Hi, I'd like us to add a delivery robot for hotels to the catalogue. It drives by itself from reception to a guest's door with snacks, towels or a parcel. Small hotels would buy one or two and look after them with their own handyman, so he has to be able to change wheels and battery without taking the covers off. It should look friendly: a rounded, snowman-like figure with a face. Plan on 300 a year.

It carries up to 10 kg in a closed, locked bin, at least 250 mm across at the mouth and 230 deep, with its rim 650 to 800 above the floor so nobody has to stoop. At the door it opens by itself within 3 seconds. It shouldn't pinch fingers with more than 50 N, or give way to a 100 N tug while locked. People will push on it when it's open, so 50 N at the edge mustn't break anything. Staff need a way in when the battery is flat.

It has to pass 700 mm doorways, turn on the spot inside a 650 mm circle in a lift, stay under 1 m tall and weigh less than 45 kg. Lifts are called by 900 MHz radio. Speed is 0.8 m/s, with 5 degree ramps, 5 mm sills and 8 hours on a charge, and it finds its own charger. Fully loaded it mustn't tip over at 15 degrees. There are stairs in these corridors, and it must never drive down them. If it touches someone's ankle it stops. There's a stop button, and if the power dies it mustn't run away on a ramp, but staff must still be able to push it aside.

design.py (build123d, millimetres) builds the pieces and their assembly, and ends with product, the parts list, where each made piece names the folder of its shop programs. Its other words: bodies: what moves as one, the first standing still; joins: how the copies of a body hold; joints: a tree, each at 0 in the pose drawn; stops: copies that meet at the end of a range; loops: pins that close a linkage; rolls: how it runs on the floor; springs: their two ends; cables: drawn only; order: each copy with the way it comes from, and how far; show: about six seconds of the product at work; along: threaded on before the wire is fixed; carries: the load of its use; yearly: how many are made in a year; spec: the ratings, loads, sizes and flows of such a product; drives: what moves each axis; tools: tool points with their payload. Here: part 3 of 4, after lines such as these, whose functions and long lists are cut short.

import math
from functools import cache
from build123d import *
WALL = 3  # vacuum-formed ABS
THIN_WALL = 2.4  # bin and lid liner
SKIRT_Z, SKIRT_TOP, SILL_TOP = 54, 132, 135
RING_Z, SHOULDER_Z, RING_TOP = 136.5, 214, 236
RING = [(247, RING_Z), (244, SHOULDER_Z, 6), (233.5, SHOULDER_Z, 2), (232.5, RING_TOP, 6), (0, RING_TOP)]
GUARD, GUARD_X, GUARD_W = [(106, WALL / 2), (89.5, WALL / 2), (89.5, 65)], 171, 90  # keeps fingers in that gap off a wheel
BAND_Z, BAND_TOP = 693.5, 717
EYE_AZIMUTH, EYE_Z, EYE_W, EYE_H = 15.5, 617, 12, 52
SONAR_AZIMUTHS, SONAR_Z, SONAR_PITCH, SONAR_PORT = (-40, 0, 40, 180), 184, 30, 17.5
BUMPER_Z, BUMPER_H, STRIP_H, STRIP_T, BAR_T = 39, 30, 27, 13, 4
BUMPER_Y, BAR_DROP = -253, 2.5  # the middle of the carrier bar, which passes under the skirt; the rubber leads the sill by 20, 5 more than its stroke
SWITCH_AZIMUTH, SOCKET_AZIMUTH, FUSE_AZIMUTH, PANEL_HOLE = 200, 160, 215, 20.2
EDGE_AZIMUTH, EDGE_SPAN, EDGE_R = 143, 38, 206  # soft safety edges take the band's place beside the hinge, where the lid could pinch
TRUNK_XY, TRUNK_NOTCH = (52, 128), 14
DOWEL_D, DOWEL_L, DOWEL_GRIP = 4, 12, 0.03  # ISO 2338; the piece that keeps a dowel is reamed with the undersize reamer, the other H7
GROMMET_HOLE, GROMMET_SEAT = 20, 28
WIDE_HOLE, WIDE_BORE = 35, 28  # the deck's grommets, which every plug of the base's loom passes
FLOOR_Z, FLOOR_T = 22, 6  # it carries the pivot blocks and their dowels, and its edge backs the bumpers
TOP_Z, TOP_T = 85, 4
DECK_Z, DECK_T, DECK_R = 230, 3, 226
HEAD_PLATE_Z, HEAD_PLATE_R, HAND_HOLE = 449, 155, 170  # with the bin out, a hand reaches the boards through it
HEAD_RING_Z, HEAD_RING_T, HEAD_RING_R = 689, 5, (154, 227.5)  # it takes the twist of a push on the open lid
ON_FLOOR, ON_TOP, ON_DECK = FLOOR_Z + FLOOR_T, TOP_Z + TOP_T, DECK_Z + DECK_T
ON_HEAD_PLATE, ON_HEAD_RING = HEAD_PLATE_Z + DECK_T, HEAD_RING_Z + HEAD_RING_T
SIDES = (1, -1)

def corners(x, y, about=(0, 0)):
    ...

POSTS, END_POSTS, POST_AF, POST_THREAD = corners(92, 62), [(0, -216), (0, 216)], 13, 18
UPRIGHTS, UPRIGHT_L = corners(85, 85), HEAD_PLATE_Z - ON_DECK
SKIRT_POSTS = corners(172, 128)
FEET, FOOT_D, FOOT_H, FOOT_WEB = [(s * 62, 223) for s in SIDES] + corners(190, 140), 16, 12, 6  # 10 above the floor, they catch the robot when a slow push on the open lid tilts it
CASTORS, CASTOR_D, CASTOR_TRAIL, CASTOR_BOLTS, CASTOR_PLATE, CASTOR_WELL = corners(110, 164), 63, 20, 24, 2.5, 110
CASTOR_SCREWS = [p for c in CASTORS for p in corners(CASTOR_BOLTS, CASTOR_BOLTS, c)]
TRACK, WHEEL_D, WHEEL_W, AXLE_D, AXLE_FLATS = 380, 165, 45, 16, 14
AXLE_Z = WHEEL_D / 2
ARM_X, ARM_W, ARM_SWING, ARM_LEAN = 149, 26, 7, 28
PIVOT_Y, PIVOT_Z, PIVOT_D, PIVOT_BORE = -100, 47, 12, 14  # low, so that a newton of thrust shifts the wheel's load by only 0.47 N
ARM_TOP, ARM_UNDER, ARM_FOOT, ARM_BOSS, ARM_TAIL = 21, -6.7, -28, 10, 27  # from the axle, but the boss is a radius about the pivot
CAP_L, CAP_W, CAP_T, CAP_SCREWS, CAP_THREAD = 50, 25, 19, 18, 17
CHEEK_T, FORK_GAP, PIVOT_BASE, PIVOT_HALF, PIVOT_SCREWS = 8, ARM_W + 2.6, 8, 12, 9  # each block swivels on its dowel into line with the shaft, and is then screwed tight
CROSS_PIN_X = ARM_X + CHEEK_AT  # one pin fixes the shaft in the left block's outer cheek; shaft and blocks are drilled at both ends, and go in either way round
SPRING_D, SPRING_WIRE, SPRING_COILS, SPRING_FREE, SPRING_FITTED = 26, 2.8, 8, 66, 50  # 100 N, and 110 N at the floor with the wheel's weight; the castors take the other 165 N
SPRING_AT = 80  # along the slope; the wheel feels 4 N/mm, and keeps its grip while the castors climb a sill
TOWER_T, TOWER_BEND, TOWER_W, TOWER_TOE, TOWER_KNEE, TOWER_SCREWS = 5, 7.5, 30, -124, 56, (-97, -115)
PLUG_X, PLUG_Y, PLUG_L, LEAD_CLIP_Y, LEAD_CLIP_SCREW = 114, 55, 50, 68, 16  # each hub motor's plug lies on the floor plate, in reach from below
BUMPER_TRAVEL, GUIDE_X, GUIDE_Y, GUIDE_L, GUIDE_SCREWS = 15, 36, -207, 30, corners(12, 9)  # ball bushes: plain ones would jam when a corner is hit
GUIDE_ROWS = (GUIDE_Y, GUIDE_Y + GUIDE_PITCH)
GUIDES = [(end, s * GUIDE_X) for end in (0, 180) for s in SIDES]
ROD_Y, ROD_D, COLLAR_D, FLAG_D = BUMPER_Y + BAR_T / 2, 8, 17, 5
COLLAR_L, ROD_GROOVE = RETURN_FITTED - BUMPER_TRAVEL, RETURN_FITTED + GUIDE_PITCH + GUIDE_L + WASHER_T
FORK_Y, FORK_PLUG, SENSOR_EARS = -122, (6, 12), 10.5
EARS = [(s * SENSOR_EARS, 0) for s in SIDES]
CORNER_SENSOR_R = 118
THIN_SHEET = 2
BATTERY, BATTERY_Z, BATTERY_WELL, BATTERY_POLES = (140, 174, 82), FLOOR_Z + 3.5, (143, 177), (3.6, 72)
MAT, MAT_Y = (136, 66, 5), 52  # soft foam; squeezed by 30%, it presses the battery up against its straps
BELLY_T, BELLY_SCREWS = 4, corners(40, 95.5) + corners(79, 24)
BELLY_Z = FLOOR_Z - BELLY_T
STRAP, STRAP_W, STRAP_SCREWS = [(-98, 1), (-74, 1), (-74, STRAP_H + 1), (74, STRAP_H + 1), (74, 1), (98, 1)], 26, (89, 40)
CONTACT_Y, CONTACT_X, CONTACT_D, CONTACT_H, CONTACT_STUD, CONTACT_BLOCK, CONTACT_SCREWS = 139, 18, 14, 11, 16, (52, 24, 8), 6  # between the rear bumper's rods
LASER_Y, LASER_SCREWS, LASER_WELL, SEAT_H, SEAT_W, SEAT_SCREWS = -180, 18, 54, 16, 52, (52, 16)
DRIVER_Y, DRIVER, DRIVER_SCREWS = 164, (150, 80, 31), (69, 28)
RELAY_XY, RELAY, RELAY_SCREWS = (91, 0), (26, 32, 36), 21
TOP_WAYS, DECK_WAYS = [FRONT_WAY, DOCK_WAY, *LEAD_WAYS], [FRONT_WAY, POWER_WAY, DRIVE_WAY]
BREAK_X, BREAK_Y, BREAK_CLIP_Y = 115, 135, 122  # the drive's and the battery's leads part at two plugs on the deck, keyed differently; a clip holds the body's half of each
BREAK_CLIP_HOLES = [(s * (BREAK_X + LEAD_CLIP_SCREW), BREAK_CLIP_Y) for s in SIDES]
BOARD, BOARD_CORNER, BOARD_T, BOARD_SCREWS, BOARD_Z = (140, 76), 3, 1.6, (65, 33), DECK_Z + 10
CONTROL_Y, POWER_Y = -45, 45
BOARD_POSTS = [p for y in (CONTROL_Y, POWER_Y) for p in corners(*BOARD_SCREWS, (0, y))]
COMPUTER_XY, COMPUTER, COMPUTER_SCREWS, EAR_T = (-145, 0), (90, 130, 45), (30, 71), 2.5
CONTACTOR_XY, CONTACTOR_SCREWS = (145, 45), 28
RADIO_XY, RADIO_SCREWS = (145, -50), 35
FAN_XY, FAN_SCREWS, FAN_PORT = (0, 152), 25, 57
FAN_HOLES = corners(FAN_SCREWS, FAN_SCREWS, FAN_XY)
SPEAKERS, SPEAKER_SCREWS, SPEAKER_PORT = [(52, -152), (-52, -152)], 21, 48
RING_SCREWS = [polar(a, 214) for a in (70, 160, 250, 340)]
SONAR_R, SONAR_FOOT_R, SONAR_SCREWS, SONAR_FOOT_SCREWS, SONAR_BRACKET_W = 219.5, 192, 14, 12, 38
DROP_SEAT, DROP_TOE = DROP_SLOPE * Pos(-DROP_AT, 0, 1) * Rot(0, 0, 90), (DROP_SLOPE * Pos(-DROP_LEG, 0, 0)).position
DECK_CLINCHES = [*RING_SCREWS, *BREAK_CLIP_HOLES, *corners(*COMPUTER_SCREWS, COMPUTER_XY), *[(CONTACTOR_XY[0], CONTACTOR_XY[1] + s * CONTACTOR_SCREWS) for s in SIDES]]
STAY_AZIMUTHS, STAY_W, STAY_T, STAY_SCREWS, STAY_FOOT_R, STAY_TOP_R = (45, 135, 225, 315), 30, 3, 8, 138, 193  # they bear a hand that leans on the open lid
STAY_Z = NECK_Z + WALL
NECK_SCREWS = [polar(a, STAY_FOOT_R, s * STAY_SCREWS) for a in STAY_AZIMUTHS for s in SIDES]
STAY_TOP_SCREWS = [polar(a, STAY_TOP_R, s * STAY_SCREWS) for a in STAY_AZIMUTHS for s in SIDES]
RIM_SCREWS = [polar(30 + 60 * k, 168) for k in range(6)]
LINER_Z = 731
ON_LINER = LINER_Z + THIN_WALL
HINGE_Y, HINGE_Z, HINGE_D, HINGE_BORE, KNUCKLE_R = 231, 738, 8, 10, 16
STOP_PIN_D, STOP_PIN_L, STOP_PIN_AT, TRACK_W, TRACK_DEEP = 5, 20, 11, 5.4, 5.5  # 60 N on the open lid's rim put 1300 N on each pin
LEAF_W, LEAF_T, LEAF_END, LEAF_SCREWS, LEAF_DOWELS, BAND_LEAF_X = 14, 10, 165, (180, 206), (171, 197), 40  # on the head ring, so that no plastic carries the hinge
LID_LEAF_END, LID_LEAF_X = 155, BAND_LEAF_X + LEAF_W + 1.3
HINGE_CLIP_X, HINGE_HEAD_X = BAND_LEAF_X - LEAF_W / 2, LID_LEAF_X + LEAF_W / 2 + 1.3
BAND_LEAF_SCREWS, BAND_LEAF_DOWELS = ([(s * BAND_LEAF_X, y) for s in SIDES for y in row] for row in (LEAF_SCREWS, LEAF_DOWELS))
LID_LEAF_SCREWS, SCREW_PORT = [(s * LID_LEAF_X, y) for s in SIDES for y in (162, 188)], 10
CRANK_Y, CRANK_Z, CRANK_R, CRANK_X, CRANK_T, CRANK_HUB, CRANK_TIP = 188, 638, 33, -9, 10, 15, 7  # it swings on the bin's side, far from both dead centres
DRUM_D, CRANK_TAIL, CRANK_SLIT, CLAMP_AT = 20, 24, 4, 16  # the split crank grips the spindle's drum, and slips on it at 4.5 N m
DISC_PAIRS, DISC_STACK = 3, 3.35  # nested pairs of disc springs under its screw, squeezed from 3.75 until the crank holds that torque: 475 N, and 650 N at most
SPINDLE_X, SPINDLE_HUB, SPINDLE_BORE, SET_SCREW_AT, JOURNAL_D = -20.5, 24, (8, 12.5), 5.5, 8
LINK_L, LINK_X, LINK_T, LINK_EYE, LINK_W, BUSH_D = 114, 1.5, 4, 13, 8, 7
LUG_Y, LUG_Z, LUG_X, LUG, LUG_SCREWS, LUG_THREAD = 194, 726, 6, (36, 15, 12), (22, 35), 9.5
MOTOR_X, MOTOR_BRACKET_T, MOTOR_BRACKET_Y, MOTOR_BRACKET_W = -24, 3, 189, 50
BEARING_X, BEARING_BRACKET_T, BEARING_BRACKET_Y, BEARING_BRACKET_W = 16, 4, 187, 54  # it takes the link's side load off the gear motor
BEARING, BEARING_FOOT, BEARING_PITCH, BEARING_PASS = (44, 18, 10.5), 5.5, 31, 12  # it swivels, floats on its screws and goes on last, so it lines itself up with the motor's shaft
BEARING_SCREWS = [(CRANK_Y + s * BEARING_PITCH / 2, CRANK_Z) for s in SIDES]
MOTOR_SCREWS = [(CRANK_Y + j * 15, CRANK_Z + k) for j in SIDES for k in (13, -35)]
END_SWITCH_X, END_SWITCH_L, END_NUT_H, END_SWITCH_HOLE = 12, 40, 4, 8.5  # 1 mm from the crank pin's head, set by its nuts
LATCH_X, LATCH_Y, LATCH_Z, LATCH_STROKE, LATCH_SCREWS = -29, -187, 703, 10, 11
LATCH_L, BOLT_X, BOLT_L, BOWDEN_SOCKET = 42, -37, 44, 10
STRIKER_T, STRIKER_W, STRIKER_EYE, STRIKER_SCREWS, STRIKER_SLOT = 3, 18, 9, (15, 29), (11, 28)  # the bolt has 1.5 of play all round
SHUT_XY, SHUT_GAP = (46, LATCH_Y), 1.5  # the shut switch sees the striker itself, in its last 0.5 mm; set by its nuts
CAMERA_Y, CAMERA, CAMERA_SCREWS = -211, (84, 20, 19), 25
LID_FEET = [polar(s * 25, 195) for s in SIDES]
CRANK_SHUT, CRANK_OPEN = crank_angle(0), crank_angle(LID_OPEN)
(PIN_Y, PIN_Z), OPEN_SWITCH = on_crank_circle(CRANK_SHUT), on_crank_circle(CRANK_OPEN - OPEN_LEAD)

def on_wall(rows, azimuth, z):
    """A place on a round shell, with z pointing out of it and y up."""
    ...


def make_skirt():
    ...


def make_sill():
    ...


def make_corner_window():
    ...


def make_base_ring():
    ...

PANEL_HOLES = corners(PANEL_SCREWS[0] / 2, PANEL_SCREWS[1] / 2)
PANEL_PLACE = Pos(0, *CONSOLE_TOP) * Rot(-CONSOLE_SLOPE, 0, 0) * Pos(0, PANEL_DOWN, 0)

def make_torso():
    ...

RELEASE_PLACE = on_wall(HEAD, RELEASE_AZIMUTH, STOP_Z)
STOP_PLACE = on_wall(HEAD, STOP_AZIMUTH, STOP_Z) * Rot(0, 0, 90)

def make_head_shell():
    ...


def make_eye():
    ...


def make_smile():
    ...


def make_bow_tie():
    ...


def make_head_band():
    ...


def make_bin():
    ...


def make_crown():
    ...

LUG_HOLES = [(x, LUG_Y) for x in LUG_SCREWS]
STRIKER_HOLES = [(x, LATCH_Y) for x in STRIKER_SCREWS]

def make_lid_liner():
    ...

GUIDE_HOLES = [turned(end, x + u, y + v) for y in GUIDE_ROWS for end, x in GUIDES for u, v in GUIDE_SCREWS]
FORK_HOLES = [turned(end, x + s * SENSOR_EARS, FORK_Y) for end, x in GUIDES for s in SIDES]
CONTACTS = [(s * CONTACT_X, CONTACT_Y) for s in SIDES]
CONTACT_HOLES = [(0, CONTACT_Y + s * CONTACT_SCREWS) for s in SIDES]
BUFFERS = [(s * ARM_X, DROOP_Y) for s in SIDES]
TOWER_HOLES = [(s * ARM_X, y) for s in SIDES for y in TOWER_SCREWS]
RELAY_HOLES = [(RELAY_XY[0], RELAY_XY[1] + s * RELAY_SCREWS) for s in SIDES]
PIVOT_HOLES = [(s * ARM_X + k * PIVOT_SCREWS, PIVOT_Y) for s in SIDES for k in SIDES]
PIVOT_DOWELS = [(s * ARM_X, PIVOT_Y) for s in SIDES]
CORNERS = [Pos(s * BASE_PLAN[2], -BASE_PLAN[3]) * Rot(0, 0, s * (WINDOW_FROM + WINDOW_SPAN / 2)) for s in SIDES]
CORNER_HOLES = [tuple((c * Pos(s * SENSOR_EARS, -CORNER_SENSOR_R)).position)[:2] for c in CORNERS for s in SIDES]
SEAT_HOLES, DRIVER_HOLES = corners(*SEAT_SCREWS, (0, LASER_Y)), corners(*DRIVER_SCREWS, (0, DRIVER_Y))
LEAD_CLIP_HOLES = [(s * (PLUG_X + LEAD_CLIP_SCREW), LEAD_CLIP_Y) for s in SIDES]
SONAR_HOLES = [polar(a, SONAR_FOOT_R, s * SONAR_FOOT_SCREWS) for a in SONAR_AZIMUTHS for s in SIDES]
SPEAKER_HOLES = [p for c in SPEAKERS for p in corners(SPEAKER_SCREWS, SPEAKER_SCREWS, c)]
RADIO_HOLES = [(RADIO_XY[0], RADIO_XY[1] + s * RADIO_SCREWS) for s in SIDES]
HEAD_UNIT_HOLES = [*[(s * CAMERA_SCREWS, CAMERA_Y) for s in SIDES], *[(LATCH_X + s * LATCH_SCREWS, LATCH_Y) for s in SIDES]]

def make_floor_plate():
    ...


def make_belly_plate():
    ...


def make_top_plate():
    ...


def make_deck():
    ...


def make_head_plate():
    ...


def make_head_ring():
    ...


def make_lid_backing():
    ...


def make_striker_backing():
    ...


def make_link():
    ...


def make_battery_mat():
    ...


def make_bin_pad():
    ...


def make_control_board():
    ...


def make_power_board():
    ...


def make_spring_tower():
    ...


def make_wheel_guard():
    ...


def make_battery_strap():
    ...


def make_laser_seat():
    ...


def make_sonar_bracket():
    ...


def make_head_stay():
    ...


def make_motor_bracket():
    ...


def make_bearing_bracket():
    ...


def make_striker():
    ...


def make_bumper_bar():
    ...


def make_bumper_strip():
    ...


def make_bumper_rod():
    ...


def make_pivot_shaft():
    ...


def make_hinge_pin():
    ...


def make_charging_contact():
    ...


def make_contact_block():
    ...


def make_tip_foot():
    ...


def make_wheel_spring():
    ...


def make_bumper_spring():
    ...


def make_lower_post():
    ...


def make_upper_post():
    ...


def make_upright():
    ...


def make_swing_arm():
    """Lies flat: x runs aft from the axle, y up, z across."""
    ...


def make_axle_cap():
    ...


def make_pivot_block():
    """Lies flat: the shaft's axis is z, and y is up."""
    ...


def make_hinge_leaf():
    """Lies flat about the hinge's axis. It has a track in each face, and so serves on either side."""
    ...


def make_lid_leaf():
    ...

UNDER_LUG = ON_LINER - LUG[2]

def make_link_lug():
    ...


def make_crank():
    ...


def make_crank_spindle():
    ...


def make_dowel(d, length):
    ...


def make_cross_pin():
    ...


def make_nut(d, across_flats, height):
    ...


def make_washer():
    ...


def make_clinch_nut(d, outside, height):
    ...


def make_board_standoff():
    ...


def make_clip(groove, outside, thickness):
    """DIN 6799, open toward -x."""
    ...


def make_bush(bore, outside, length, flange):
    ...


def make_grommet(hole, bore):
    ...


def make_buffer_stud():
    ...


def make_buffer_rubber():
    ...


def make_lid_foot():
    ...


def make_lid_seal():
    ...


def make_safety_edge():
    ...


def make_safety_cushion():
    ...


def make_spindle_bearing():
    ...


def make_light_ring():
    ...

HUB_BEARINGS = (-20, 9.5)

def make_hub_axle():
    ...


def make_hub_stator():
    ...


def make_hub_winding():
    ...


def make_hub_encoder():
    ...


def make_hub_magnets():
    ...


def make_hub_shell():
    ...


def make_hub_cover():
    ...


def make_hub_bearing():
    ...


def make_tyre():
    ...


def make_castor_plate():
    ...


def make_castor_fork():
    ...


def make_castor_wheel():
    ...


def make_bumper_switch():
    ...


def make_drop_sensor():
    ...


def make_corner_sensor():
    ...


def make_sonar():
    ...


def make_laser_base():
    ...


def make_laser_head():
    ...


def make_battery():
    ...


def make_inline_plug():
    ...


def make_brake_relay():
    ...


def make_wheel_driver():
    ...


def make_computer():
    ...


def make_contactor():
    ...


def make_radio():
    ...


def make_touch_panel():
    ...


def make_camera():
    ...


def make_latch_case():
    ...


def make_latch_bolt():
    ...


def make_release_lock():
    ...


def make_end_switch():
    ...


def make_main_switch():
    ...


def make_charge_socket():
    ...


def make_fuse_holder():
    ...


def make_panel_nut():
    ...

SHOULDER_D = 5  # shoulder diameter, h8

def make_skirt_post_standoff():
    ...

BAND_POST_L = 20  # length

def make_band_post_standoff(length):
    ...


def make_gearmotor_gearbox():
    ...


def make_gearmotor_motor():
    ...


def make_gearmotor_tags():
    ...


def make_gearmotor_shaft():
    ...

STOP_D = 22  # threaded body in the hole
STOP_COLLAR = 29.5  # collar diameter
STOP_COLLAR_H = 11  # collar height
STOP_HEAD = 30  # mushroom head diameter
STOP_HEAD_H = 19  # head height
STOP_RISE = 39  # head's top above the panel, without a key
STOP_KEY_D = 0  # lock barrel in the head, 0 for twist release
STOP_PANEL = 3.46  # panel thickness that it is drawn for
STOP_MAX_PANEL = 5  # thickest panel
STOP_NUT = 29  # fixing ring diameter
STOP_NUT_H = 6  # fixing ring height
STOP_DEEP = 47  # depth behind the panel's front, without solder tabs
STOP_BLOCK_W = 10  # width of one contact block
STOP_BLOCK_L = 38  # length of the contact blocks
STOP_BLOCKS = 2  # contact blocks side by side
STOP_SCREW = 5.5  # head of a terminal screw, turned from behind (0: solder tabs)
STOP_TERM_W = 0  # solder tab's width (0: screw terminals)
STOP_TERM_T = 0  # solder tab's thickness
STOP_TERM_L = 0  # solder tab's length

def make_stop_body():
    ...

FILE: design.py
def make_stop_head():
    with BuildPart() as head:
        with Locations((0, 0, STOP_RISE - STOP_HEAD_H / 2)):
            Cylinder(STOP_HEAD / 2, STOP_HEAD_H)
        fillet(head.edges().group_by(Axis.Z)[-1], 0.5 * STOP_HEAD_H)
        fillet(head.edges().group_by(Axis.Z)[0], 1.5)
        with Locations((0, 0, STOP_COLLAR_H - 0.8)):
            Cylinder(0.41 * STOP_D, STOP_RISE - STOP_COLLAR_H - 2, align=(Align.CENTER, Align.CENTER, Align.MIN))
        if STOP_KEY_D:
            with Locations((0, 0, STOP_RISE - 1)):
                Cylinder(STOP_KEY_D / 2, 5, align=(Align.CENTER, Align.CENTER, Align.MIN))
            with Locations((0, 0, STOP_RISE + 4)):
                Box(2, 0.55 * STOP_KEY_D, 6, mode=Mode.SUBTRACT)  # keyway
        else:
            with BuildSketch(Plane.XY.offset(STOP_RISE)):  # arrows that show the way to turn
                for a in (0, 120, 240):
                    SlotArc(CenterArc((0, 0), 0.19 * STOP_HEAD, a, 60), 0.035 * STOP_HEAD)
                    with Locations(Location((0.19 * STOP_HEAD * math.cos(math.radians(a)), 0.19 * STOP_HEAD * math.sin(math.radians(a)), 0), (0, 0, a + 30))):
                        RegularPolygon(0.07 * STOP_HEAD, 3)
            extrude(amount=-0.7, mode=Mode.SUBTRACT)
    return head.part


def make_stop_nut():
    with BuildPart() as nut:
        with Locations((0, 0, -STOP_PANEL - STOP_NUT_H / 2)):
            Cylinder(STOP_NUT / 2, STOP_NUT_H)
            with PolarLocations(STOP_NUT / 2, 12):
                Cylinder(0.05 * STOP_NUT, STOP_NUT_H, mode=Mode.SUBTRACT)
            Cylinder(STOP_D / 2, STOP_NUT_H, mode=Mode.SUBTRACT)
    return nut.part


def make_stop_contacts():
    top = -STOP_MAX_PANEL - STOP_NUT_H - 2
    with BuildPart() as contacts:
        with Locations((0, 0, top - 3)):
            Box(STOP_COLLAR, STOP_COLLAR, 6)  # coupling on the body's end
        fillet(contacts.edges().filter_by(Axis.Z), 2)
        with Locations((0, 0, (top - 6 - STOP_DEEP) / 2)):
            with GridLocations(STOP_BLOCK_W, 0, STOP_BLOCKS, 1):
                Box(STOP_BLOCK_W - 0.3, STOP_BLOCK_L, STOP_DEEP + top - 6)
        if STOP_SCREW:
            with GridLocations(STOP_BLOCK_W, STOP_BLOCK_L, STOP_BLOCKS, 2):
                with Locations((0, 0, 8 - STOP_DEEP)):
                    Box(4.5, 12, 4.5, mode=Mode.SUBTRACT)  # the wire goes in at the block's end
            with GridLocations(STOP_BLOCK_W, STOP_BLOCK_L - 10, STOP_BLOCKS, 2):
                with Locations((0, 0, -STOP_DEEP)):
                    Cylinder(STOP_SCREW / 2 + 0.5, 6, mode=Mode.SUBTRACT)
                with Locations((0, 0, 2.2 - STOP_DEEP)):
                    Cylinder(STOP_SCREW / 2, 2.4)  # terminal screw, sunk
                with Locations((0, 0, 1 - STOP_DEEP)):
                    Box(STOP_SCREW, 1, 1.6, mode=Mode.SUBTRACT)
        else:
            with Locations((0, 0, -STOP_DEEP - STOP_TERM_L / 2)):
                with GridLocations(STOP_BLOCK_W, STOP_BLOCK_L - 1.6 * STOP_TERM_W, STOP_BLOCKS, 2):
                    Box(STOP_TERM_W, STOP_TERM_T, STOP_TERM_L)
    return contacts.part


FAN_S = 60  # side of the square frame
FAN_T = 25  # depth of the frame
FAN_P = 50  # pitch of the four screw holes
FAN_HOLE = 4.3  # screw hole
FAN_FL = 4  # thickness of each of the two flanges
FAN_BORE = 57  # air duct's inner diameter
FAN_HUB = 31  # rotor hub's diameter
FAN_BLADES = 7  # blades
FAN_ARMS = 3  # struts that hold the motor
FAN_ARM = 3  # depth of the struts
FAN_WIRE = 1.2  # lead's outer diameter


def make_fan_frame():
    with BuildPart() as frame:
        with BuildSketch(Plane.XY, Plane.XY.offset(FAN_T - FAN_FL)):
            RectangleRounded(FAN_S, FAN_S, (FAN_S - FAN_P) * 0.42)
        extrude(amount=FAN_FL)
        with Locations((0, 0, FAN_T / 2)):
            Cylinder(FAN_S / 2 - 0.2, FAN_T)
            Cylinder(FAN_BORE / 2, FAN_T, mode=Mode.SUBTRACT)
        with Locations((0, 0, FAN_ARM / 2)):
            Cylinder(FAN_HUB / 2, FAN_ARM)  # motor's base, with the circuit board inside
        reach = (FAN_BORE + 1 - FAN_HUB) / 2 + 1
        for k in range(FAN_ARMS):
            with Locations(Location((0, 0, 0), (0, 0, 360 / FAN_ARMS * k - 90)) * Location((FAN_HUB / 2 - 1 + reach / 2, 0, FAN_ARM / 2))):
                Box(reach, 2 * FAN_WIRE + 1.4, FAN_ARM)
        with Locations(*[(x, y, FAN_T / 2) for x in (-FAN_P / 2, FAN_P / 2) for y in (-FAN_P / 2, FAN_P / 2)]):
            Cylinder(FAN_HOLE / 2, FAN_T, mode=Mode.SUBTRACT)
        with Locations((0, -FAN_HUB / 2 + 1 - FAN_S / 2, FAN_WIRE / 2)):
            Box(2 * FAN_WIRE + 0.1, FAN_S, FAN_WIRE + 0.1, mode=Mode.SUBTRACT)  # the leads' channel, out through the flange
    return frame.part


def make_fan_rotor():
    low, high = FAN_ARM + 0.4, FAN_T - 0.5
    tall, tip = high - low - 0.8, FAN_BORE / 2 - 0.012 * FAN_S - 0.1
    with BuildPart() as blade:
        for r, lean in ((FAN_HUB / 2 - 0.6, 48), (tip + 2, 28)):
            c, s = math.cos(math.radians(lean)), math.sin(math.radians(lean))
            half = tall / s / 2 * 0.94
            with BuildSketch(Plane((r, 0, (low + high) / 2), (0, c, s), (1, 0, 0))):
                with BuildLine():
                    ThreePointArc((-half, 0), (0, half * 0.14 + 0.5 + FAN_S / 150), (half, 0))
                    ThreePointArc((half, 0), (0, half * 0.14), (-half, 0))
                make_face()
        loft()
        with Locations((0, 0, (low + high) / 2)):
            Cylinder(tip, high - low, mode=Mode.INTERSECT)
    with BuildPart() as rotor:
        with Locations((0, 0, (low + high) / 2)):
            Cylinder(FAN_HUB / 2, high - low)
        fillet(rotor.edges().group_by(Axis.Z)[-1], FAN_HUB * 0.04)
        for k in range(FAN_BLADES):
            add(blade.part.rotate(Axis.Z, 360 / FAN_BLADES * k))
    return rotor.part


def make_fan_leads():
    start, end = -FAN_HUB / 2 + 0.9, -FAN_S / 2 - 12  # the first 12 mm of about 300
    with BuildPart() as leads:
        with Locations(*[Location((x, (start + end) / 2, FAN_WIRE / 2), (90, 0, 0)) for x in (-FAN_WIRE / 2, FAN_WIRE / 2)]):
            Cylinder(FAN_WIRE / 2 - 0.02, start - end)
    return leads.part


SPEAKER_W = 52  # frame's width, both ways
SPEAKER_DEEP = 32  # depth behind the flange
SPEAKER_CUT = 48  # cut-out
SPEAKER_PITCH = 42  # between the screw holes, both ways
SPEAKER_HOLE = 3.4  # screw hole
SPEAKER_TRAY = 18  # basket depth
SPEAKER_MAG = 40  # magnet diameter
SPEAKER_MAG_T = 8  # magnet thickness
SPEAKER_MAG_ID = 20  # magnet's hole
SPEAKER_PLATE = 3  # thickness of each steel plate at the magnet

def make_speaker_frame():
    a, b = SPEAKER_CUT / 2 - 1.5, min(SPEAKER_MAG / 2 + 3, SPEAKER_CUT / 2 - 2)
    with BuildPart() as frame:
        with BuildSketch(Plane.XZ):  # 0.8 mm sheet, pressed to a bowl
            with BuildLine():
                Polyline((0, -SPEAKER_TRAY), (b, -SPEAKER_TRAY), (a + 0.9, 0), (a + 0.9, 0.8), (a, 0.8), (b - 0.9, -SPEAKER_TRAY + 0.8), (0, -SPEAKER_TRAY + 0.8), close=True)
            make_face()
        revolve(axis=Axis.Z)
        with PolarLocations((a + b) / 2, 4):
            with Locations((0, 0, -SPEAKER_TRAY * 0.48)):
                Box(12, SPEAKER_CUT * 0.42, SPEAKER_TRAY * 0.5, mode=Mode.SUBTRACT)  # windows behind the cone
        with BuildSketch():
            with BuildSketch(mode=Mode.PRIVATE) as rounds:
                Circle(SPEAKER_W / 2)
                with GridLocations(SPEAKER_PITCH, SPEAKER_PITCH, 2, 2):
                    Circle(SPEAKER_HOLE)
            make_hull(rounds.sketch.edges())
            Circle(a, mode=Mode.SUBTRACT)
            with GridLocations(SPEAKER_PITCH, SPEAKER_PITCH, 2, 2):
                Circle(SPEAKER_HOLE / 2, mode=Mode.SUBTRACT)
        extrude(amount=0.8)
        with Locations((0, 0, -SPEAKER_TRAY), (0, 0, -SPEAKER_TRAY - SPEAKER_PLATE - SPEAKER_MAG_T)):
            Cylinder(SPEAKER_MAG / 2 - 1, SPEAKER_PLATE, align=(Align.CENTER, Align.CENTER, Align.MAX))
        with Locations((0, 0, -SPEAKER_TRAY)):
            Cylinder(SPEAKER_MAG_ID / 2 - 2, SPEAKER_DEEP - SPEAKER_TRAY, align=(Align.CENTER, Align.CENTER, Align.MAX))  # the pole
    return frame.part


def make_speaker_magnet():
    with BuildPart() as magnet:
        with Locations((0, 0, -SPEAKER_TRAY - SPEAKER_PLATE)):
            Cylinder(SPEAKER_MAG / 2, SPEAKER_MAG_T, align=(Align.CENTER, Align.CENTER, Align.MAX))
            Cylinder(SPEAKER_MAG_ID / 2, SPEAKER_MAG_T, align=(Align.CENTER, Align.CENTER, Align.MAX), mode=Mode.SUBTRACT)
        chamfer(magnet.edges().filter_by(GeomType.CIRCLE), 0.5)
    return magnet.part


def make_speaker_cone():
    a, c, low, roll = SPEAKER_CUT / 2 - 1.5, SPEAKER_MAG_ID / 2 - 1.4, -SPEAKER_TRAY + 2.5, 0.08 * SPEAKER_W
    with BuildPart() as cone:
        with BuildSketch(Plane.XZ):  # edge, half-round roll, cone and dust cap: one curve drawn twice, 0.4 mm apart
            with BuildLine():
                for z in (0.8, 1.2):
                    Line((a + 1.5, z), (a - 0.5, z))
                    ThreePointArc((a - 0.5, z), (a - 0.5 - roll / 2, z + 0.35 * roll), (a - 0.5 - roll, z))
                    Line((a - 0.5 - roll, z), (c, low + z))
                    ThreePointArc((c, low + z), (c / 2, low + z + 0.26 * c), (0, low + z + 0.35 * c))
                Line((a + 1.5, 0.8), (a + 1.5, 1.2))
                Line((0, low + 0.35 * c + 0.8), (0, low + 0.35 * c + 1.2))
            make_face()
        revolve(axis=Axis.Z)
        with BuildSketch(Plane.XY.offset(0.8)):  # the card ring that holds the edge down
            Circle(SPEAKER_W / 2 - 0.5)
            Circle(a + 0.5, mode=Mode.SUBTRACT)
            with GridLocations(SPEAKER_PITCH, SPEAKER_PITCH, 2, 2):
                Circle(SPEAKER_HOLE, mode=Mode.SUBTRACT)
        extrude(amount=1.2)
    return cone.part


def make_speaker_terminals():
    inner = SPEAKER_MAG / 2 - 0.9
    long = min(SPEAKER_CUT / 2 - 0.8, SPEAKER_MAG / 2 + 8) - inner  # so that the tags pass the cut-out
    with BuildPart() as terminals:
        with Locations((0, -inner, -SPEAKER_TRAY)):
            Box(10, 2.8, 1, align=(Align.CENTER, Align.MAX, Align.MAX))  # fibre board under the bowl's floor
        with Locations((-3, -inner, -SPEAKER_TRAY - 1), (3, -inner, -SPEAKER_TRAY - 1)):
            Box(2.4, long, 0.5, align=(Align.CENTER, Align.MAX, Align.MAX))
    return terminals.part


BLOCK_SHAFT = 8  # shaft diameter (h6, hardened)
BLOCK_H = 11  # shaft's centre from the seat
BLOCK_W = 34  # width
BLOCK_L = 30  # length along the shaft
BLOCK_T = 22  # overall height
BLOCK_WING = 18  # height at the screws
BLOCK_D = 15  # bush diameter
BLOCK_LB = 24  # length of the bush or bushes inside
BLOCK_BX = 24  # screws' pitch across
BLOCK_BY = 18  # screws' pitch along the shaft
BLOCK_TH = 4  # thread in the seat
BLOCK_DEEP = 8  # thread depth
BLOCK_HOLE = 3.4  # hole on through the block, for a smaller screw from the far side


def make_block_block():
    with BuildPart() as block:
        with BuildSketch(Plane.XZ):  # an extrusion: two wings and a raised middle over the bush
            with BuildLine():
                Polyline((0, 0), (BLOCK_W / 2, 0), (BLOCK_W / 2, BLOCK_WING), (BLOCK_D * 0.45, BLOCK_WING), (BLOCK_D * 0.35, BLOCK_T), (0, BLOCK_T), close=True)
            make_face()
            mirror(about=Plane.YZ)
        extrude(amount=BLOCK_L / 2, both=True)
        with Locations(Location((0, 0, BLOCK_H), (90, 0, 0))):
            Cylinder(BLOCK_D / 2, BLOCK_L, mode=Mode.SUBTRACT)
            Cylinder(BLOCK_D / 2, BLOCK_LB)  # the bush, held by a retaining ring at each end
            Cylinder(BLOCK_D * 0.3 + BLOCK_SHAFT * 0.2, BLOCK_LB, mode=Mode.SUBTRACT)
            Cylinder(BLOCK_D * 0.3 + BLOCK_SHAFT * 0.2, BLOCK_LB - BLOCK_D * 0.06)
            Cylinder(BLOCK_SHAFT / 2 + 0.02, BLOCK_L, mode=Mode.SUBTRACT)
        with GridLocations(BLOCK_BX, BLOCK_BY, 2, 2):
            Cylinder(BLOCK_HOLE / 2, BLOCK_T, align=(Align.CENTER, Align.CENTER, Align.MIN), mode=Mode.SUBTRACT)
            Cylinder(BLOCK_TH / 2, BLOCK_DEEP, align=(Align.CENTER, Align.CENTER, Align.MIN), mode=Mode.SUBTRACT)
    return block.part


PCLIP_D = 16  # diameter of the cable or bundle that it holds
PCLIP_W = 10  # width of the band
PCLIP_T = 1.2  # thickness of the band
PCLIP_BEND = 1  # inner radius of the upper leg's bend
PCLIP_HOLE = 4.4  # screw hole
PCLIP_HX = LEAD_CLIP_SCREW  # from the cable's axis to the screw
PCLIP_END = 21  # from the cable's axis to the legs' end


def make_pclip_band():
    r, b = PCLIP_D / 2 + PCLIP_T / 2, PCLIP_BEND + PCLIP_T / 2  # to the middle of the band: the loop, the upper leg's bend
    zl, zu = r + PCLIP_T / 2, 1.5 * PCLIP_T + 0.2
    fall = math.asin((zl - zu - b) / (r + b))
    xb = (r + b) * math.cos(fall)
    deg = math.degrees(fall)
    with BuildPart() as band:
        with BuildLine(Plane.XZ) as path:
            Line((PCLIP_END, PCLIP_T / 2), (0, PCLIP_T / 2))
            CenterArc((0, zl), r, -90, -270 - deg)
            CenterArc((xb, zu + b), b, 180 - deg, 90 + deg)
            Line((xb, zu), (PCLIP_END, zu))
        with BuildSketch(Plane(origin=(PCLIP_END, 0, PCLIP_T / 2), x_dir=(0, 1, 0), z_dir=(-1, 0, 0))):
            Rectangle(PCLIP_W, PCLIP_T)
        sweep(path=path.line)
        with Locations((PCLIP_HX, 0)):
            Cylinder(PCLIP_HOLE / 2, 10, mode=Mode.SUBTRACT)
        fillet(band.edges().filter_by(Axis.Z).group_by(Axis.X)[-1], 0.4 * PCLIP_W)  # the legs' rounded ends
    return band.part


DISC_OD = 10  # outside
DISC_ID = 5.2  # inside
DISC_T = 0.5  # thickness
DISC_L0 = 0.75  # height, unloaded
DISC_H0 = 0.25  # height of the cone, travel to flat


def make_disc_disc():
    with BuildPart() as disc:
        with BuildSketch(Plane.XZ):  # the cone's section; T is measured upright, so that L0 = H0 + T
            Polygon((DISC_OD / 2, 0), (DISC_OD / 2, DISC_T), (DISC_ID / 2, DISC_L0), (DISC_ID / 2, DISC_H0), align=None)
            fillet(vertices(), 0.12 * DISC_T)
        revolve(axis=Axis.Z)
    return disc.part


# ---------------------------------------------------------------- where the copies lie
FLIP, SIDEWAYS = Rot(180, 0, 0), Location(Plane.YZ)
ENDS = (Rot(0, 0, 0), Rot(0, 0, 180))  # front and rear, or left and right


def above(points, z):
    return [Pos(x, y, z) for x, y in points]


def below(points, z):
    return [Pos(x, y, z) * FLIP for x, y in points]


def across(x, y, z, way=1):
    """A place whose z points along +x, or along -x; its y is up."""
    return Pos(x, y, z) * ENDS[way < 0] * SIDEWAYS


def on_rod(y):
    return [Rot(0, 0, end) * Pos(x, y, BUMPER_Z) * Rot(-90, 0, 0) for end, x in GUIDES]


def on_hub(z=0, flip=False):
    return [across(s * TRACK / 2, 0, AXLE_Z, s) * Pos(0, 0, z) * (FLIP if flip else Pos()) for s in SIDES]


CLIP_UP = Rot(0, 0, 90)
CAP_Z = AXLE_Z - AXLE_FLATS / 2 - CAP_T
SONARS = [Rot(0, 0, a) * Pos(0, -SONAR_R, SONAR_Z) * Rot(90, 0, 0) for a in SONAR_AZIMUTHS]
SWITCH_PLACE, SOCKET_PLACE, FUSE_PLACE = (on_wall(RING, a, SONAR_Z) for a in (SWITCH_AZIMUTH, SOCKET_AZIMUTH, FUSE_AZIMUTH))
FAN_PLACE = Pos(*FAN_XY, ON_DECK + FAN_T) * Rot(0, 180, 0)
MOTOR_PLACE = across(MOTOR_X, CRANK_Y, CRANK_Z) * Rot(0, 0, 90)
CRANK_PLACE = across(CRANK_X + CRANK_T / 2, CRANK_Y, CRANK_Z) * Rot(0, 0, CRANK_SHUT)
SPINDLE_PLACE = across(SPINDLE_X, CRANK_Y, CRANK_Z) * Rot(0, 0, CRANK_SHUT + 180)
CLAMP_PLACE = CRANK_PLACE * Pos(-CLAMP_AT, CRANK_HUB, 0) * Rot(-90, 0, 0)
DISC_PITCH = DISC_STACK / DISC_PAIRS
LINK_PLACE = across(LINK_X, PIN_Y, PIN_Z) * Rot(0, 0, math.degrees(math.atan2(LUG_Z - PIN_Z, LUG_Y - PIN_Y)))
BRACKET_PLACES = [Rot(0, 0, a - 90) * Pos(0, 0, DECK_Z) for a in SONAR_AZIMUTHS]
DROPS = [p * DROP_SEAT for p in BRACKET_PLACES]
SPRING_PLACES = [Pos(s * ARM_X, PIVOT_Y, PIVOT_Z) * Rot(ARM_LEAN, 0, 0) * Pos(0, SPRING_AT, ARM_BOSS) for s in SIDES]
PLUG_Z, BREAK_Z = (z + PCLIP_T + PCLIP_D / 2 for z in (ON_FLOOR, ON_DECK))
SHAFT_PLACE = across(0, PIVOT_Y, PIVOT_Z) * Rot(0, 0, 90)
BEARING_FACE = BEARING_X + BEARING_BRACKET_T
ON_BOARD = BOARD_Z + BOARD_T

# Each job: the piece that does it, and the places of its copies
JOBS = {
    "lower posts": ("Lower post", above(POSTS + END_POSTS, ON_FLOOR)),
    "upper posts": ("Upper post", above(POSTS, ON_TOP)),
    "studs": ("Stud M6x30", above(POSTS, TOP_Z + TOP_T / 2 + 15)),
    "uprights": ("Upright", above(UPRIGHTS, ON_DECK)),
    "floor post screws": ("Button screw M6x16", below(POSTS + END_POSTS, FLOOR_Z)),
    "top post screws": ("Button screw M6x16", above(END_POSTS, ON_TOP)),
    "deck post screws": ("Button screw M6x16", above(POSTS, ON_DECK)),
    "upright foot screws": ("Button screw M6x16", below(UPRIGHTS, DECK_Z)),
    "upright head screws": ("Button screw M6x16", above(UPRIGHTS, ON_HEAD_PLATE)),
    "castor screws": ("Button screw M6x12", below(CASTOR_SCREWS, TOP_Z - CASTOR_PLATE)),
    "tower screws": ("Button screw M6x16", above(TOWER_HOLES, ON_TOP + TOWER_T)),
    "pivot screws": ("Button screw M5x14", below(PIVOT_HOLES, FLOOR_Z)),
    "pivot dowels": ("Dowel", below(PIVOT_DOWELS, ON_FLOOR + PIVOT_BASE - 1)),
    "leaf dowels": ("Dowel", below(BAND_LEAF_DOWELS, HEAD_RING_Z + DOWEL_L + 0.2)),
    "cross pin": ("Cross pin", [SHAFT_PLACE * Pos(0, 0, CROSS_PIN_X) * Rot(-90, 0, 0)]),
    "left cap screws": ("Cap screw M6x35", below([(ARM_X, s * CAP_SCREWS) for s in SIDES], CAP_Z)),
    "right cap screws": ("Cap screw M6x35", below([(-ARM_X, s * CAP_SCREWS) for s in SIDES], CAP_Z)),
    "clamp screw": ("Cap screw M5x30", [CLAMP_PLACE * Pos(0, 0, DISC_STACK)]),
    "discs": ("Disc spring", [CLAMP_PLACE * Pos(0, 0, (k + 0.5) * DISC_PITCH + s * DISC_T / 2) * Rot(180 * k, 0, 0) * Pos(0, 0, -DISC_L0 / 2) for k in range(DISC_PAIRS) for s in (-1, 1)]),
    "set screw": ("Set screw M5x8", [SPINDLE_PLACE * Pos(0, -11, SET_SCREW_AT) * Rot(90, 0, 0)]),
    "guide screws": ("Button screw M4x12", below(GUIDE_HOLES, FLOOR_Z)),
    "fan screws": ("Fan screw", below(FAN_HOLES, DECK_Z)),
    "belly screws": ("Sunk screw M4x10", below(BELLY_SCREWS, BELLY_Z)),
    "tip feet": ("Tip foot", above(FEET, FLOOR_Z)),
    "tip foot screws": ("Button screw M4x12", below(FEET, FLOOR_Z - FOOT_WEB)),
    "strap screws": ("Button screw M4x6", above(corners(*STRAP_SCREWS), ON_TOP + THIN_SHEET)),
    "seat screws": ("Button screw M4x6", above(SEAT_HOLES, ON_TOP + THIN_SHEET)),
    "stay top screws": ("Button screw M4x10", above(STAY_TOP_SCREWS, ON_HEAD_RING)),
    "striker screws": ("Button screw M4x12", below(STRIKER_HOLES, LINER_Z - STRIKER_T)),
    "motor screws": ("Button screw M4x8", [across(MOTOR_X + MOTOR_BRACKET_T, y, z) for y, z in MOTOR_SCREWS]),
    "driver screws": ("Button screw M4x8", above(DRIVER_HOLES, ON_TOP + EAR_T)),
    "computer screws": ("Button screw M4x8", above(corners(*COMPUTER_SCREWS, COMPUTER_XY), ON_DECK + EAR_T)),
    "contactor screws": ("Button screw M4x8", above(DECK_CLINCHES[-2:], ON_DECK + EAR_T)),
    "ring screws": ("Button screw M4x8", above(RING_SCREWS, RING_TOP)),
    "front bar screws": ("Button screw M4x12", [p * FLIP for p in on_rod(ROD_Y - BAR_T)[:2]]),
    "rear bar screws": ("Button screw M4x12", [p * FLIP for p in on_rod(ROD_Y - BAR_T)[2:]]),
    "standoff screws": ("Button screw M4x12", below(RIM_SCREWS, HEAD_RING_Z)),
    "motor bracket screws": ("Button screw M4x16", below(BAND_LEAF_SCREWS[2:], HEAD_RING_Z - MOTOR_BRACKET_T)),
    "bearing bracket screws": ("Button screw M4x16", below(BAND_LEAF_SCREWS[:2], HEAD_RING_Z - BEARING_BRACKET_T)),
    "lead clip screws": ("Button screw M4x8", above(LEAD_CLIP_HOLES, ON_FLOOR + 2 * PCLIP_T + 0.2)),
    "break clip screws": ("Button screw M4x8", above(BREAK_CLIP_HOLES, ON_DECK + 2 * PCLIP_T + 0.2)),
    "relay screws": ("Button screw M4x8", above(RELAY_HOLES, ON_TOP + EAR_T)),
    "bearing screws": ("Button screw M4x10", [across(BEARING_FACE + BEARING_FOOT, y, z) for y, z in BEARING_SCREWS]),
    "lid leaf screws": ("Sunk screw M4x16", below(LID_LEAF_SCREWS, ON_LINER)),
    "contact block screws": ("Button screw M4x12", above(CONTACT_HOLES, ON_FLOOR + CONTACT_BLOCK[2])),
    "sill screws": ("Button screw M4x12", above(SKIRT_POSTS, SILL_TOP)),
    "rim screws": ("Button screw M4x12", above(RIM_SCREWS, BAND_TOP + THIN_WALL)),
    "lug screws": ("Sunk screw M4x20", below(LUG_HOLES, UNDER_LUG)),
    "neck screws": ("Button screw M4x16", above(NECK_SCREWS, STAY_Z + STAY_T)),
    "drop sensor screws": ("Pan screw M3x6", [p * q for p in DROPS for q in above(EARS, 2)]),
    "speaker screws": ("Pan screw M3x5", below(SPEAKER_HOLES, DECK_Z - 0.8)),
    "radio screws": ("Pan screw M3x5", above(RADIO_HOLES, ON_DECK + 2)),
    "bumper switch screws": ("Pan screw M3x6", above(FORK_HOLES, ON_FLOOR + 3)),
    "laser screws": ("Pan screw M3x6", below(corners(LASER_SCREWS, LASER_SCREWS, (0, LASER_Y)), ON_TOP + SEAT_H - THIN_SHEET)),
    "sonar screws": ("Pan screw M3x8", [p * Pos(s * SONAR_SCREWS, 0, -THIN_SHEET) * FLIP for p in SONARS for s in SIDES]),
    "sonar foot screws": ("Pan screw M3x8", above(SONAR_HOLES, ON_DECK)),
    "board screws": ("Pan screw M3x6", above(BOARD_POSTS, ON_BOARD)),
    "head unit screws": ("Pan screw M3x8", below(HEAD_UNIT_HOLES, HEAD_RING_Z)),
    "corner sensor screws": ("Pan screw M3x10", above(CORNER_HOLES, ON_TOP)),
    "panel screws": ("Pan screw M3x8", [PANEL_PLACE * p for p in below(PANEL_HOLES, -WALL)]),
    "shut switch": ("End switch", below([SHUT_XY], LINER_Z - STRIKER_T - SHUT_GAP)),
    "shut switch nuts": ("Switch nut", above([SHUT_XY], BAND_TOP) + below([SHUT_XY], BAND_TOP - WALL)),
    "open switch": ("End switch", [across(END_SWITCH_X, *OPEN_SWITCH)]),
    "open switch nuts": ("Switch nut", [across(BEARING_FACE, *OPEN_SWITCH), across(BEARING_X, *OPEN_SWITCH, -1)]),
    "stop pins": ("Stop pin", [across(s * (LID_LEAF_X + LEAF_W / 2 - STOP_PIN_L), HINGE_Y + STOP_PIN_AT, HINGE_Z, s) for s in SIDES]),
    "hinge pins": ("Hinge pin", [across(s * HINGE_HEAD_X, HINGE_Y, HINGE_Z, -s) for s in SIDES]),
    "crank pin": ("Shoulder screw", [across(CRANK_X + CRANK_T, PIN_Y, PIN_Z)]),
    "lug pin": ("Shoulder screw", [across(LUG_X, LUG_Y, LUG_Z, -1)]),
    "contacts": ("Charging contact", above(CONTACTS, ON_FLOOR)),
    "contact nuts": ("Nut M5", above(CONTACTS, ON_FLOOR + CONTACT_BLOCK[2])),
    "deck nuts": ("Clinch nut M4", below(DECK_CLINCHES, DECK_Z)),
    "neck nuts": ("Clinch nut M4", below(NECK_SCREWS, HEAD_PLATE_Z)),
    "stay nuts": ("Clinch nut M4", below(STAY_TOP_SCREWS, HEAD_RING_Z - STAY_T)),
    "castor nuts": ("Clinch nut M6", above(CASTOR_SCREWS, ON_TOP)),
    "tower nuts": ("Clinch nut M6", below(TOWER_HOLES, TOP_Z)),
    "lead clips": ("Lead clip", [Pos(s * PLUG_X, LEAD_CLIP_Y, ON_FLOOR) * ENDS[s < 0] for s in SIDES]),
    "motor plugs": ("Motor plug", [Pos(s * PLUG_X, PLUG_Y, PLUG_Z) * Rot(-90, 0, 0) for s in SIDES]),
    "break clips": ("Lead clip", [Pos(s * BREAK_X, BREAK_CLIP_Y, ON_DECK) * ENDS[s < 0] for s in SIDES]),
    "power plugs": ("Power plug", [Pos(s * BREAK_X, BREAK_Y, BREAK_Z) * Rot(-90, 0, 0) for s in SIDES]),
    "drop nuts": ("Clinch nut M3", [p * q for p in DROPS for q in below(EARS, -THIN_SHEET)]),
    "sonar nuts": ("Clinch nut M3", below(SONAR_HOLES, DECK_Z - THIN_SHEET)),
    "board standoffs": ("Board standoff", above(BOARD_POSTS, DECK_Z)),
    "skirt standoffs": ("Skirt standoff", above(SKIRT_POSTS, ON_TOP)),
    "band standoffs": ("Band standoff", above(RIM_SCREWS, ON_HEAD_RING)),
    "top grommets": ("Grommet", above(TOP_WAYS, TOP_Z + DECK_T)),
    "deck grommets": ("Wide grommet", above(DECK_WAYS, ON_DECK)),
    "neck grommet": ("Grommet", above([TRUNK_XY], ON_HEAD_PLATE)),
    "pivot bushes": ("Pivot bush", [across(s * ARM_X + k * ARM_W / 2, PIVOT_Y, PIVOT_Z, k) for s in SIDES for k in SIDES]),
    "link bushes": ("Small bush", [across(LINK_X + LINK_T, PIN_Y, PIN_Z), across(LINK_X, LUG_Y, LUG_Z, -1)]),
    "lid leaf bushes": ("Hinge bush", [across(s * LID_LEAF_X + k * LEAF_W / 2, HINGE_Y, HINGE_Z, k) for s in SIDES for k in SIDES]),
    "band leaves": ("Hinge leaf", [across(s * BAND_LEAF_X, HINGE_Y, HINGE_Z) for s in SIDES]),
    "lid leaves": ("Lid leaf", [across(s * LID_LEAF_X, HINGE_Y, HINGE_Z) for s in SIDES]),
    "rod clips": ("Clip 6", [p * Rot(0, 0, -90) for p in on_rod(ROD_Y + ROD_GROOVE)]),
    "hinge clips": ("Clip 6", [across(s * HINGE_CLIP_X, HINGE_Y, HINGE_Z, -s) * CLIP_UP for s in SIDES]),
    "rod washers": ("Washer M8", on_rod(GUIDE_ROWS[1] + GUIDE_L / 2)),
    "rods": ("Bumper rod", on_rod(ROD_Y)),
    "return springs": ("Bumper spring", on_rod(ROD_Y)),
    "guides": ("Ball bush", [Rot(0, 0, end) * Pos(x, y, ON_FLOOR) for y in GUIDE_ROWS for end, x in GUIDES]),
    "bumper switches": ("Bumper switch", [Rot(0, 0, end) * Pos(x, FORK_Y, ON_FLOOR) for end, x in GUIDES]),
    "drop sensors": ("Drop sensor", DROPS),
    "corner sensors": ("Corner sensor", [c * Pos(0, -CORNER_SENSOR_R, TOP_Z) for c in CORNERS]),
    "sonar brackets": ("Sonar bracket", BRACKET_PLACES),
    "stays": ("Head stay", [Rot(0, 0, a - 90) * Pos(0, 0, STAY_Z) for a in STAY_AZIMUTHS]),
    "lid feet": ("Lid stop", above(LID_FEET, BAND_TOP)),
    "safety edges": ("Safety edge", [Rot(0, 0, s * EDGE_AZIMUTH - 90) for s in SIDES]),
}
BUFFER_PLACES = above(BUFFERS, ON_FLOOR) + SPRING_PLACES + [p * Pos(0, 0, SPRING_FITTED) * FLIP for p in SPRING_PLACES]  # floor plate, arm, tower


def places(piece):
    return [place for name, where in JOBS.values() if name == piece for place in where]


def copies(*jobs):
    """The names of the copies that do these jobs."""
    counts, found = {}, {}
    for job, (piece, where) in JOBS.items():
        found[job] = [f"{piece}-{counts.get(piece, 0) + k + 1}" for k in range(len(where))]
        counts[piece] = counts.get(piece, 0) + len(where)
    return [name for job in jobs for name in found[job]]


if __name__ == "__main__":
    assembly = Compound(children=[
        Pos(0, 0, FLOOR_Z) * make_floor_plate(),  # Floor plate-1
        *[end * Pos(0, 0, BELLY_Z) * make_belly_plate() for end in ENDS],  # Belly plate
        Pos(0, 0, TOP_Z) * make_top_plate(),  # Top plate-1
        Pos(0, 0, DECK_Z) * make_deck(),  # Deck-1
        Pos(0, 0, HEAD_PLATE_Z) * make_head_plate(),  # Head plate-1
        Pos(0, 0, HEAD_RING_Z) * make_head_ring(),  # Head ring-1
        *[p * make_lower_post() for p in places("Lower post")],  # Lower post
        *[p * make_upper_post() for p in places("Upper post")],  # Upper post
        *[p * make_upright() for p in places("Upright")],  # Upright
        *[p * make_head_stay() for p in places("Head stay")],  # Head stay
        make_skirt(),  # Skirt-1
        make_sill(),  # Laser sill-1
        *[c * Pos(0, 0, SKIRT_Z) * make_corner_window() for c in CORNERS],  # Corner window
        *[Pos(s * GUARD_X, 0, SILL_TOP) * Rot(0, 0, -90) * make_wheel_guard() for s in SIDES],  # Wheel guard
        make_base_ring(),  # Base ring-1
        Pos(0, 0, SHOULDER_Z) * make_light_ring(),  # Light ring-1
        make_torso(),  # Torso-1
        make_bow_tie(),  # Bow tie-1
        make_head_shell(),  # Head shell-1
        *[Rot(0, 0, s * EYE_AZIMUTH) * make_eye() for s in SIDES],  # Eye
        make_smile(),  # Smile-1
        make_head_band(),  # Head band-1
        make_bin(),  # Bin-1
        Pos(0, 0, ON_HEAD_PLATE) * make_bin_pad(),  # Bin pad-1
        make_crown(),  # Crown-1
        make_lid_liner(),  # Lid liner-1
        Pos(0, 0, ON_LINER) * make_lid_backing(),  # Lid backing-1
        Pos(0, 0, LINER_Z) * make_lid_seal(),  # Lid seal-1
        *[p * make_lid_foot() for p in places("Lid stop")],  # Lid stop
        *[p * make_hinge_leaf() for p in places("Hinge leaf")],  # Hinge leaf
        *[p * make_lid_leaf() for p in places("Lid leaf")],  # Lid leaf
        *[p * make_hinge_pin() for p in places("Hinge pin")],  # Hinge pin
        *[p * make_safety_edge() for p in places("Safety edge")],  # Safety edge
        make_safety_cushion(),  # Safety cushion-1
        Pos(LUG_X, LUG_Y, UNDER_LUG) * make_link_lug(),  # Link lug-1
        LINK_PLACE * make_link(),  # Link-1
        CRANK_PLACE * make_crank(),  # Crank-1
        SPINDLE_PLACE * make_crank_spindle(),  # Crank spindle-1
        Pos(0, BEARING_BRACKET_Y, HEAD_RING_Z) * make_bearing_bracket(),  # Bearing bracket-1
        Pos(0, MOTOR_BRACKET_Y, HEAD_RING_Z) * make_motor_bracket(),  # Motor bracket-1
        MOTOR_PLACE * make_gearmotor_gearbox(),  # Lid gearbox-1
        MOTOR_PLACE * make_gearmotor_motor(),  # Lid motor-1
        MOTOR_PLACE * make_gearmotor_tags(),  # Lid motor tags-1
        across(MOTOR_X, CRANK_Y, CRANK_Z) * Rot(0, 0, CRANK_SHUT + 90) * make_gearmotor_shaft(),  # Lid motor shaft-1
        *[p * make_end_switch() for p in places("End switch")],  # End switch
        Pos(0, LATCH_Y, LINER_Z) * make_striker(),  # Striker-1
        Pos(0, 0, ON_LINER) * make_striker_backing(),  # Striker backing-1
        Pos(LATCH_X, LATCH_Y, ON_HEAD_RING) * make_latch_case(),  # Latch solenoid-1
        across(BOLT_X, LATCH_Y, LATCH_Z) * make_latch_bolt(),  # Latch bolt-1
        RELEASE_PLACE * make_release_lock(),  # Release lock-1
        *[across(s * ARM_X, 0, AXLE_Z) * make_swing_arm() for s in SIDES],  # Swing arm
        *[Pos(s * ARM_X, 0, CAP_Z) * Rot(0, 0, 90) * make_axle_cap() for s in SIDES],  # Axle cap
        *[across(s * ARM_X, PIVOT_Y, PIVOT_Z) * make_pivot_block() for s in SIDES],  # Pivot block
        SHAFT_PLACE * make_pivot_shaft(),  # Pivot shaft-1
        *[Pos(s * ARM_X, 0, ON_TOP) * Rot(0, 0, 90) * make_spring_tower() for s in SIDES],  # Spring tower
        *[p * make_wheel_spring() for p in SPRING_PLACES],  # Wheel spring
        *[p * make_buffer_stud() for p in BUFFER_PLACES],  # Buffer stud
        *[p * make_buffer_rubber() for p in BUFFER_PLACES],  # Buffer rubber

        *[p * make_hub_axle() for p in on_hub()],  # Hub axle
        *[p * make_hub_stator() for p in on_hub()],  # Hub stator
        *[p * make_hub_winding() for p in on_hub() + on_hub(flip=True)],  # Hub winding
        *[p * make_hub_encoder() for p in on_hub()],  # Hub encoder
        *[p * make_hub_magnets() for p in on_hub()],  # Hub magnet ring
        *[p * make_hub_shell() for p in on_hub()],  # Hub shell
        *[p * make_hub_cover() for p in on_hub()],  # Hub cover
        *[p * make_hub_bearing() for z in HUB_BEARINGS for p in on_hub(z)],  # Hub bearing
        *[p * make_tyre() for p in on_hub()],  # Tyre
        *[p * make_castor_plate() for p in above(CASTORS, TOP_Z)],  # Castor plate
        *[p * make_castor_fork() for p in above(CASTORS, TOP_Z)],  # Castor fork
        *[across(x, y + CASTOR_TRAIL, CASTOR_D / 2) * make_castor_wheel() for x, y in CASTORS],  # Castor wheel
        *[end * Pos(0, BUMPER_Y, BUMPER_Z) * make_bumper_bar() for end in ENDS],  # Bumper bar
        *[end * Pos(0, BUMPER_Y, BUMPER_Z) * make_bumper_strip() for end in ENDS],  # Bumper strip
        *[p * make_block_block() for p in places("Ball bush")],  # Ball bush
        *[p * make_bumper_rod() for p in places("Bumper rod")],  # Bumper rod
        *[p * make_bumper_spring() for p in places("Bumper spring")],  # Bumper spring
        *[p * make_bumper_switch() for p in places("Bumper switch")],  # Bumper switch
        *[p * make_drop_sensor() for p in places("Drop sensor")],  # Drop sensor
        *[p * make_corner_sensor() for p in places("Corner sensor")],  # Corner sensor
        *[p * make_sonar() for p in SONARS],  # Sonar
        *[p * make_sonar_bracket() for p in places("Sonar bracket")],  # Sonar bracket
        Pos(0, LASER_Y, ON_TOP) * make_laser_seat(),  # Laser seat-1
        Pos(0, LASER_Y, ON_TOP + SEAT_H) * make_laser_base(),  # Laser base-1
        Pos(0, LASER_Y, ON_TOP + SEAT_H) * make_laser_head(),  # Laser head-1
        Pos(0, CAMERA_Y, ON_HEAD_RING) * make_camera(),  # Depth camera-1
        *[end * Pos(0, MAT_Y, FLOOR_Z) * make_battery_mat() for end in ENDS],  # Battery mat
        Pos(0, 0, BATTERY_Z) * make_battery(),  # Battery-1
        *[Pos(0, s * STRAP_SCREWS[1], ON_TOP) * make_battery_strap() for s in SIDES],  # Battery strap
        Pos(0, CONTACT_Y, ON_FLOOR) * make_contact_block(),  # Contact block-1
        *[p * make_tip_foot() for p in places("Tip foot")],  # Tip foot
        *[p * make_charging_contact() for p in places("Charging contact")],  # Charging contact
        Pos(0, DRIVER_Y, ON_TOP) * make_wheel_driver(),  # Wheel driver-1
        Pos(*RELAY_XY, ON_TOP) * make_brake_relay(),  # Brake relay-1
        *[p * make_inline_plug() for p in places("Motor plug")],  # Motor plug
        *[p * make_inline_plug() for p in places("Power plug")],  # Power plug
        FUSE_PLACE * make_fuse_holder(),  # Main fuse-1
        Pos(0, CONTROL_Y, BOARD_Z) * make_control_board(),  # Control board-1
        Pos(0, POWER_Y, BOARD_Z) * make_power_board(),  # Power board-1
        Pos(*COMPUTER_XY, ON_DECK) * make_computer(),  # Computer-1
        Pos(*CONTACTOR_XY, ON_DECK) * make_contactor(),  # Contactor-1
        Pos(*RADIO_XY, ON_DECK) * make_radio(),  # Radio-1
        PANEL_PLACE * make_touch_panel(),  # Touch panel-1
        SWITCH_PLACE * make_main_switch(),  # Main switch-1
        SOCKET_PLACE * make_charge_socket(),  # Charge socket-1
        *[p * make_panel_nut() for p in (SWITCH_PLACE, SOCKET_PLACE, FUSE_PLACE, RELEASE_PLACE)],  # Panel nut
        STOP_PLACE * make_stop_body(),  # Stop button body-1
        STOP_PLACE * make_stop_head(),  # Stop button head-1
        STOP_PLACE * make_stop_nut(),  # Stop button nut-1
        STOP_PLACE * make_stop_contacts(),  # Stop button contacts-1
        FAN_PLACE * make_fan_frame(),  # Fan frame-1
        FAN_PLACE * make_fan_rotor(),  # Fan rotor-1
        FAN_PLACE * make_fan_leads(),  # Fan leads-1
        *[p * make_speaker_frame() for p in below(SPEAKERS, DECK_Z)],  # Speaker frame
        *[p * make_speaker_magnet() for p in below(SPEAKERS, DECK_Z)],  # Speaker magnet
        *[p * make_speaker_cone() for p in below(SPEAKERS, DECK_Z)],  # Speaker cone
        *[p * make_speaker_terminals() for p in below(SPEAKERS, DECK_Z)],  # Speaker terminals
        *[p * make_bush(PIVOT_D, PIVOT_BORE, 9, 20) for p in places("Pivot bush")],  # Pivot bush
        *[p * make_bush(HINGE_D, HINGE_BORE, 7.5, 15) for p in places("Hinge bush")],  # Hinge bush
        *[p * make_bush(SHOULDER_D, BUSH_D, 5, 11) for p in places("Small bush")],  # Small bush
        across(BEARING_FACE, CRANK_Y, CRANK_Z) * make_spindle_bearing(),  # Spindle bearing-1
        *[p * make_dowel(STOP_PIN_D, STOP_PIN_L) for p in places("Stop pin")],  # Stop pin
        *[p * make_dowel(DOWEL_D, DOWEL_L) for p in places("Dowel")],  # Dowel
        *[p * make_cross_pin() for p in places("Cross pin")],  # Cross pin
        *[p * make_pclip_band() for p in places("Lead clip")],  # Lead clip
        *[p * make_disc_disc() for p in places("Disc spring")],  # Disc spring
        *[p * make_washer() for p in places("Washer M8")],  # Washer M8
        *[p * make_grommet(GROMMET_HOLE, 15) for p in places("Grommet")],  # Grommet
        *[p * make_grommet(WIDE_HOLE, WIDE_BORE) for p in places("Wide grommet")],  # Wide grommet
        *[p * make_clip(6, 12, 0.7) for p in places("Clip 6")],  # Clip 6
        *[p * make_skirt_post_standoff() for p in places("Skirt standoff")],  # Skirt standoff
        *[p * make_band_post_standoff(BAND_POST_L) for p in places("Band standoff")],  # Band standoff
        *[p * make_board_standoff() for p in places("Board standoff")],  # Board standoff
        *[p * make_clinch_nut(6, 11, 4) for p in places("Clinch nut M6")],  # Clinch nut M6
        *[p * make_clinch_nut(4, 7.9, 2) for p in places("Clinch nut M4")],  # Clinch nut M4
        *[p * make_clinch_nut(3, 6.3, 1.5) for p in places("Clinch nut M3")],  # Clinch nut M3
        *[p * make_nut(5, 8, 4.7) for p in places("Nut M5")],  # Nut M5
        *[p * make_nut(8, 13, END_NUT_H) for p in places("Switch nut")],  # Switch nut
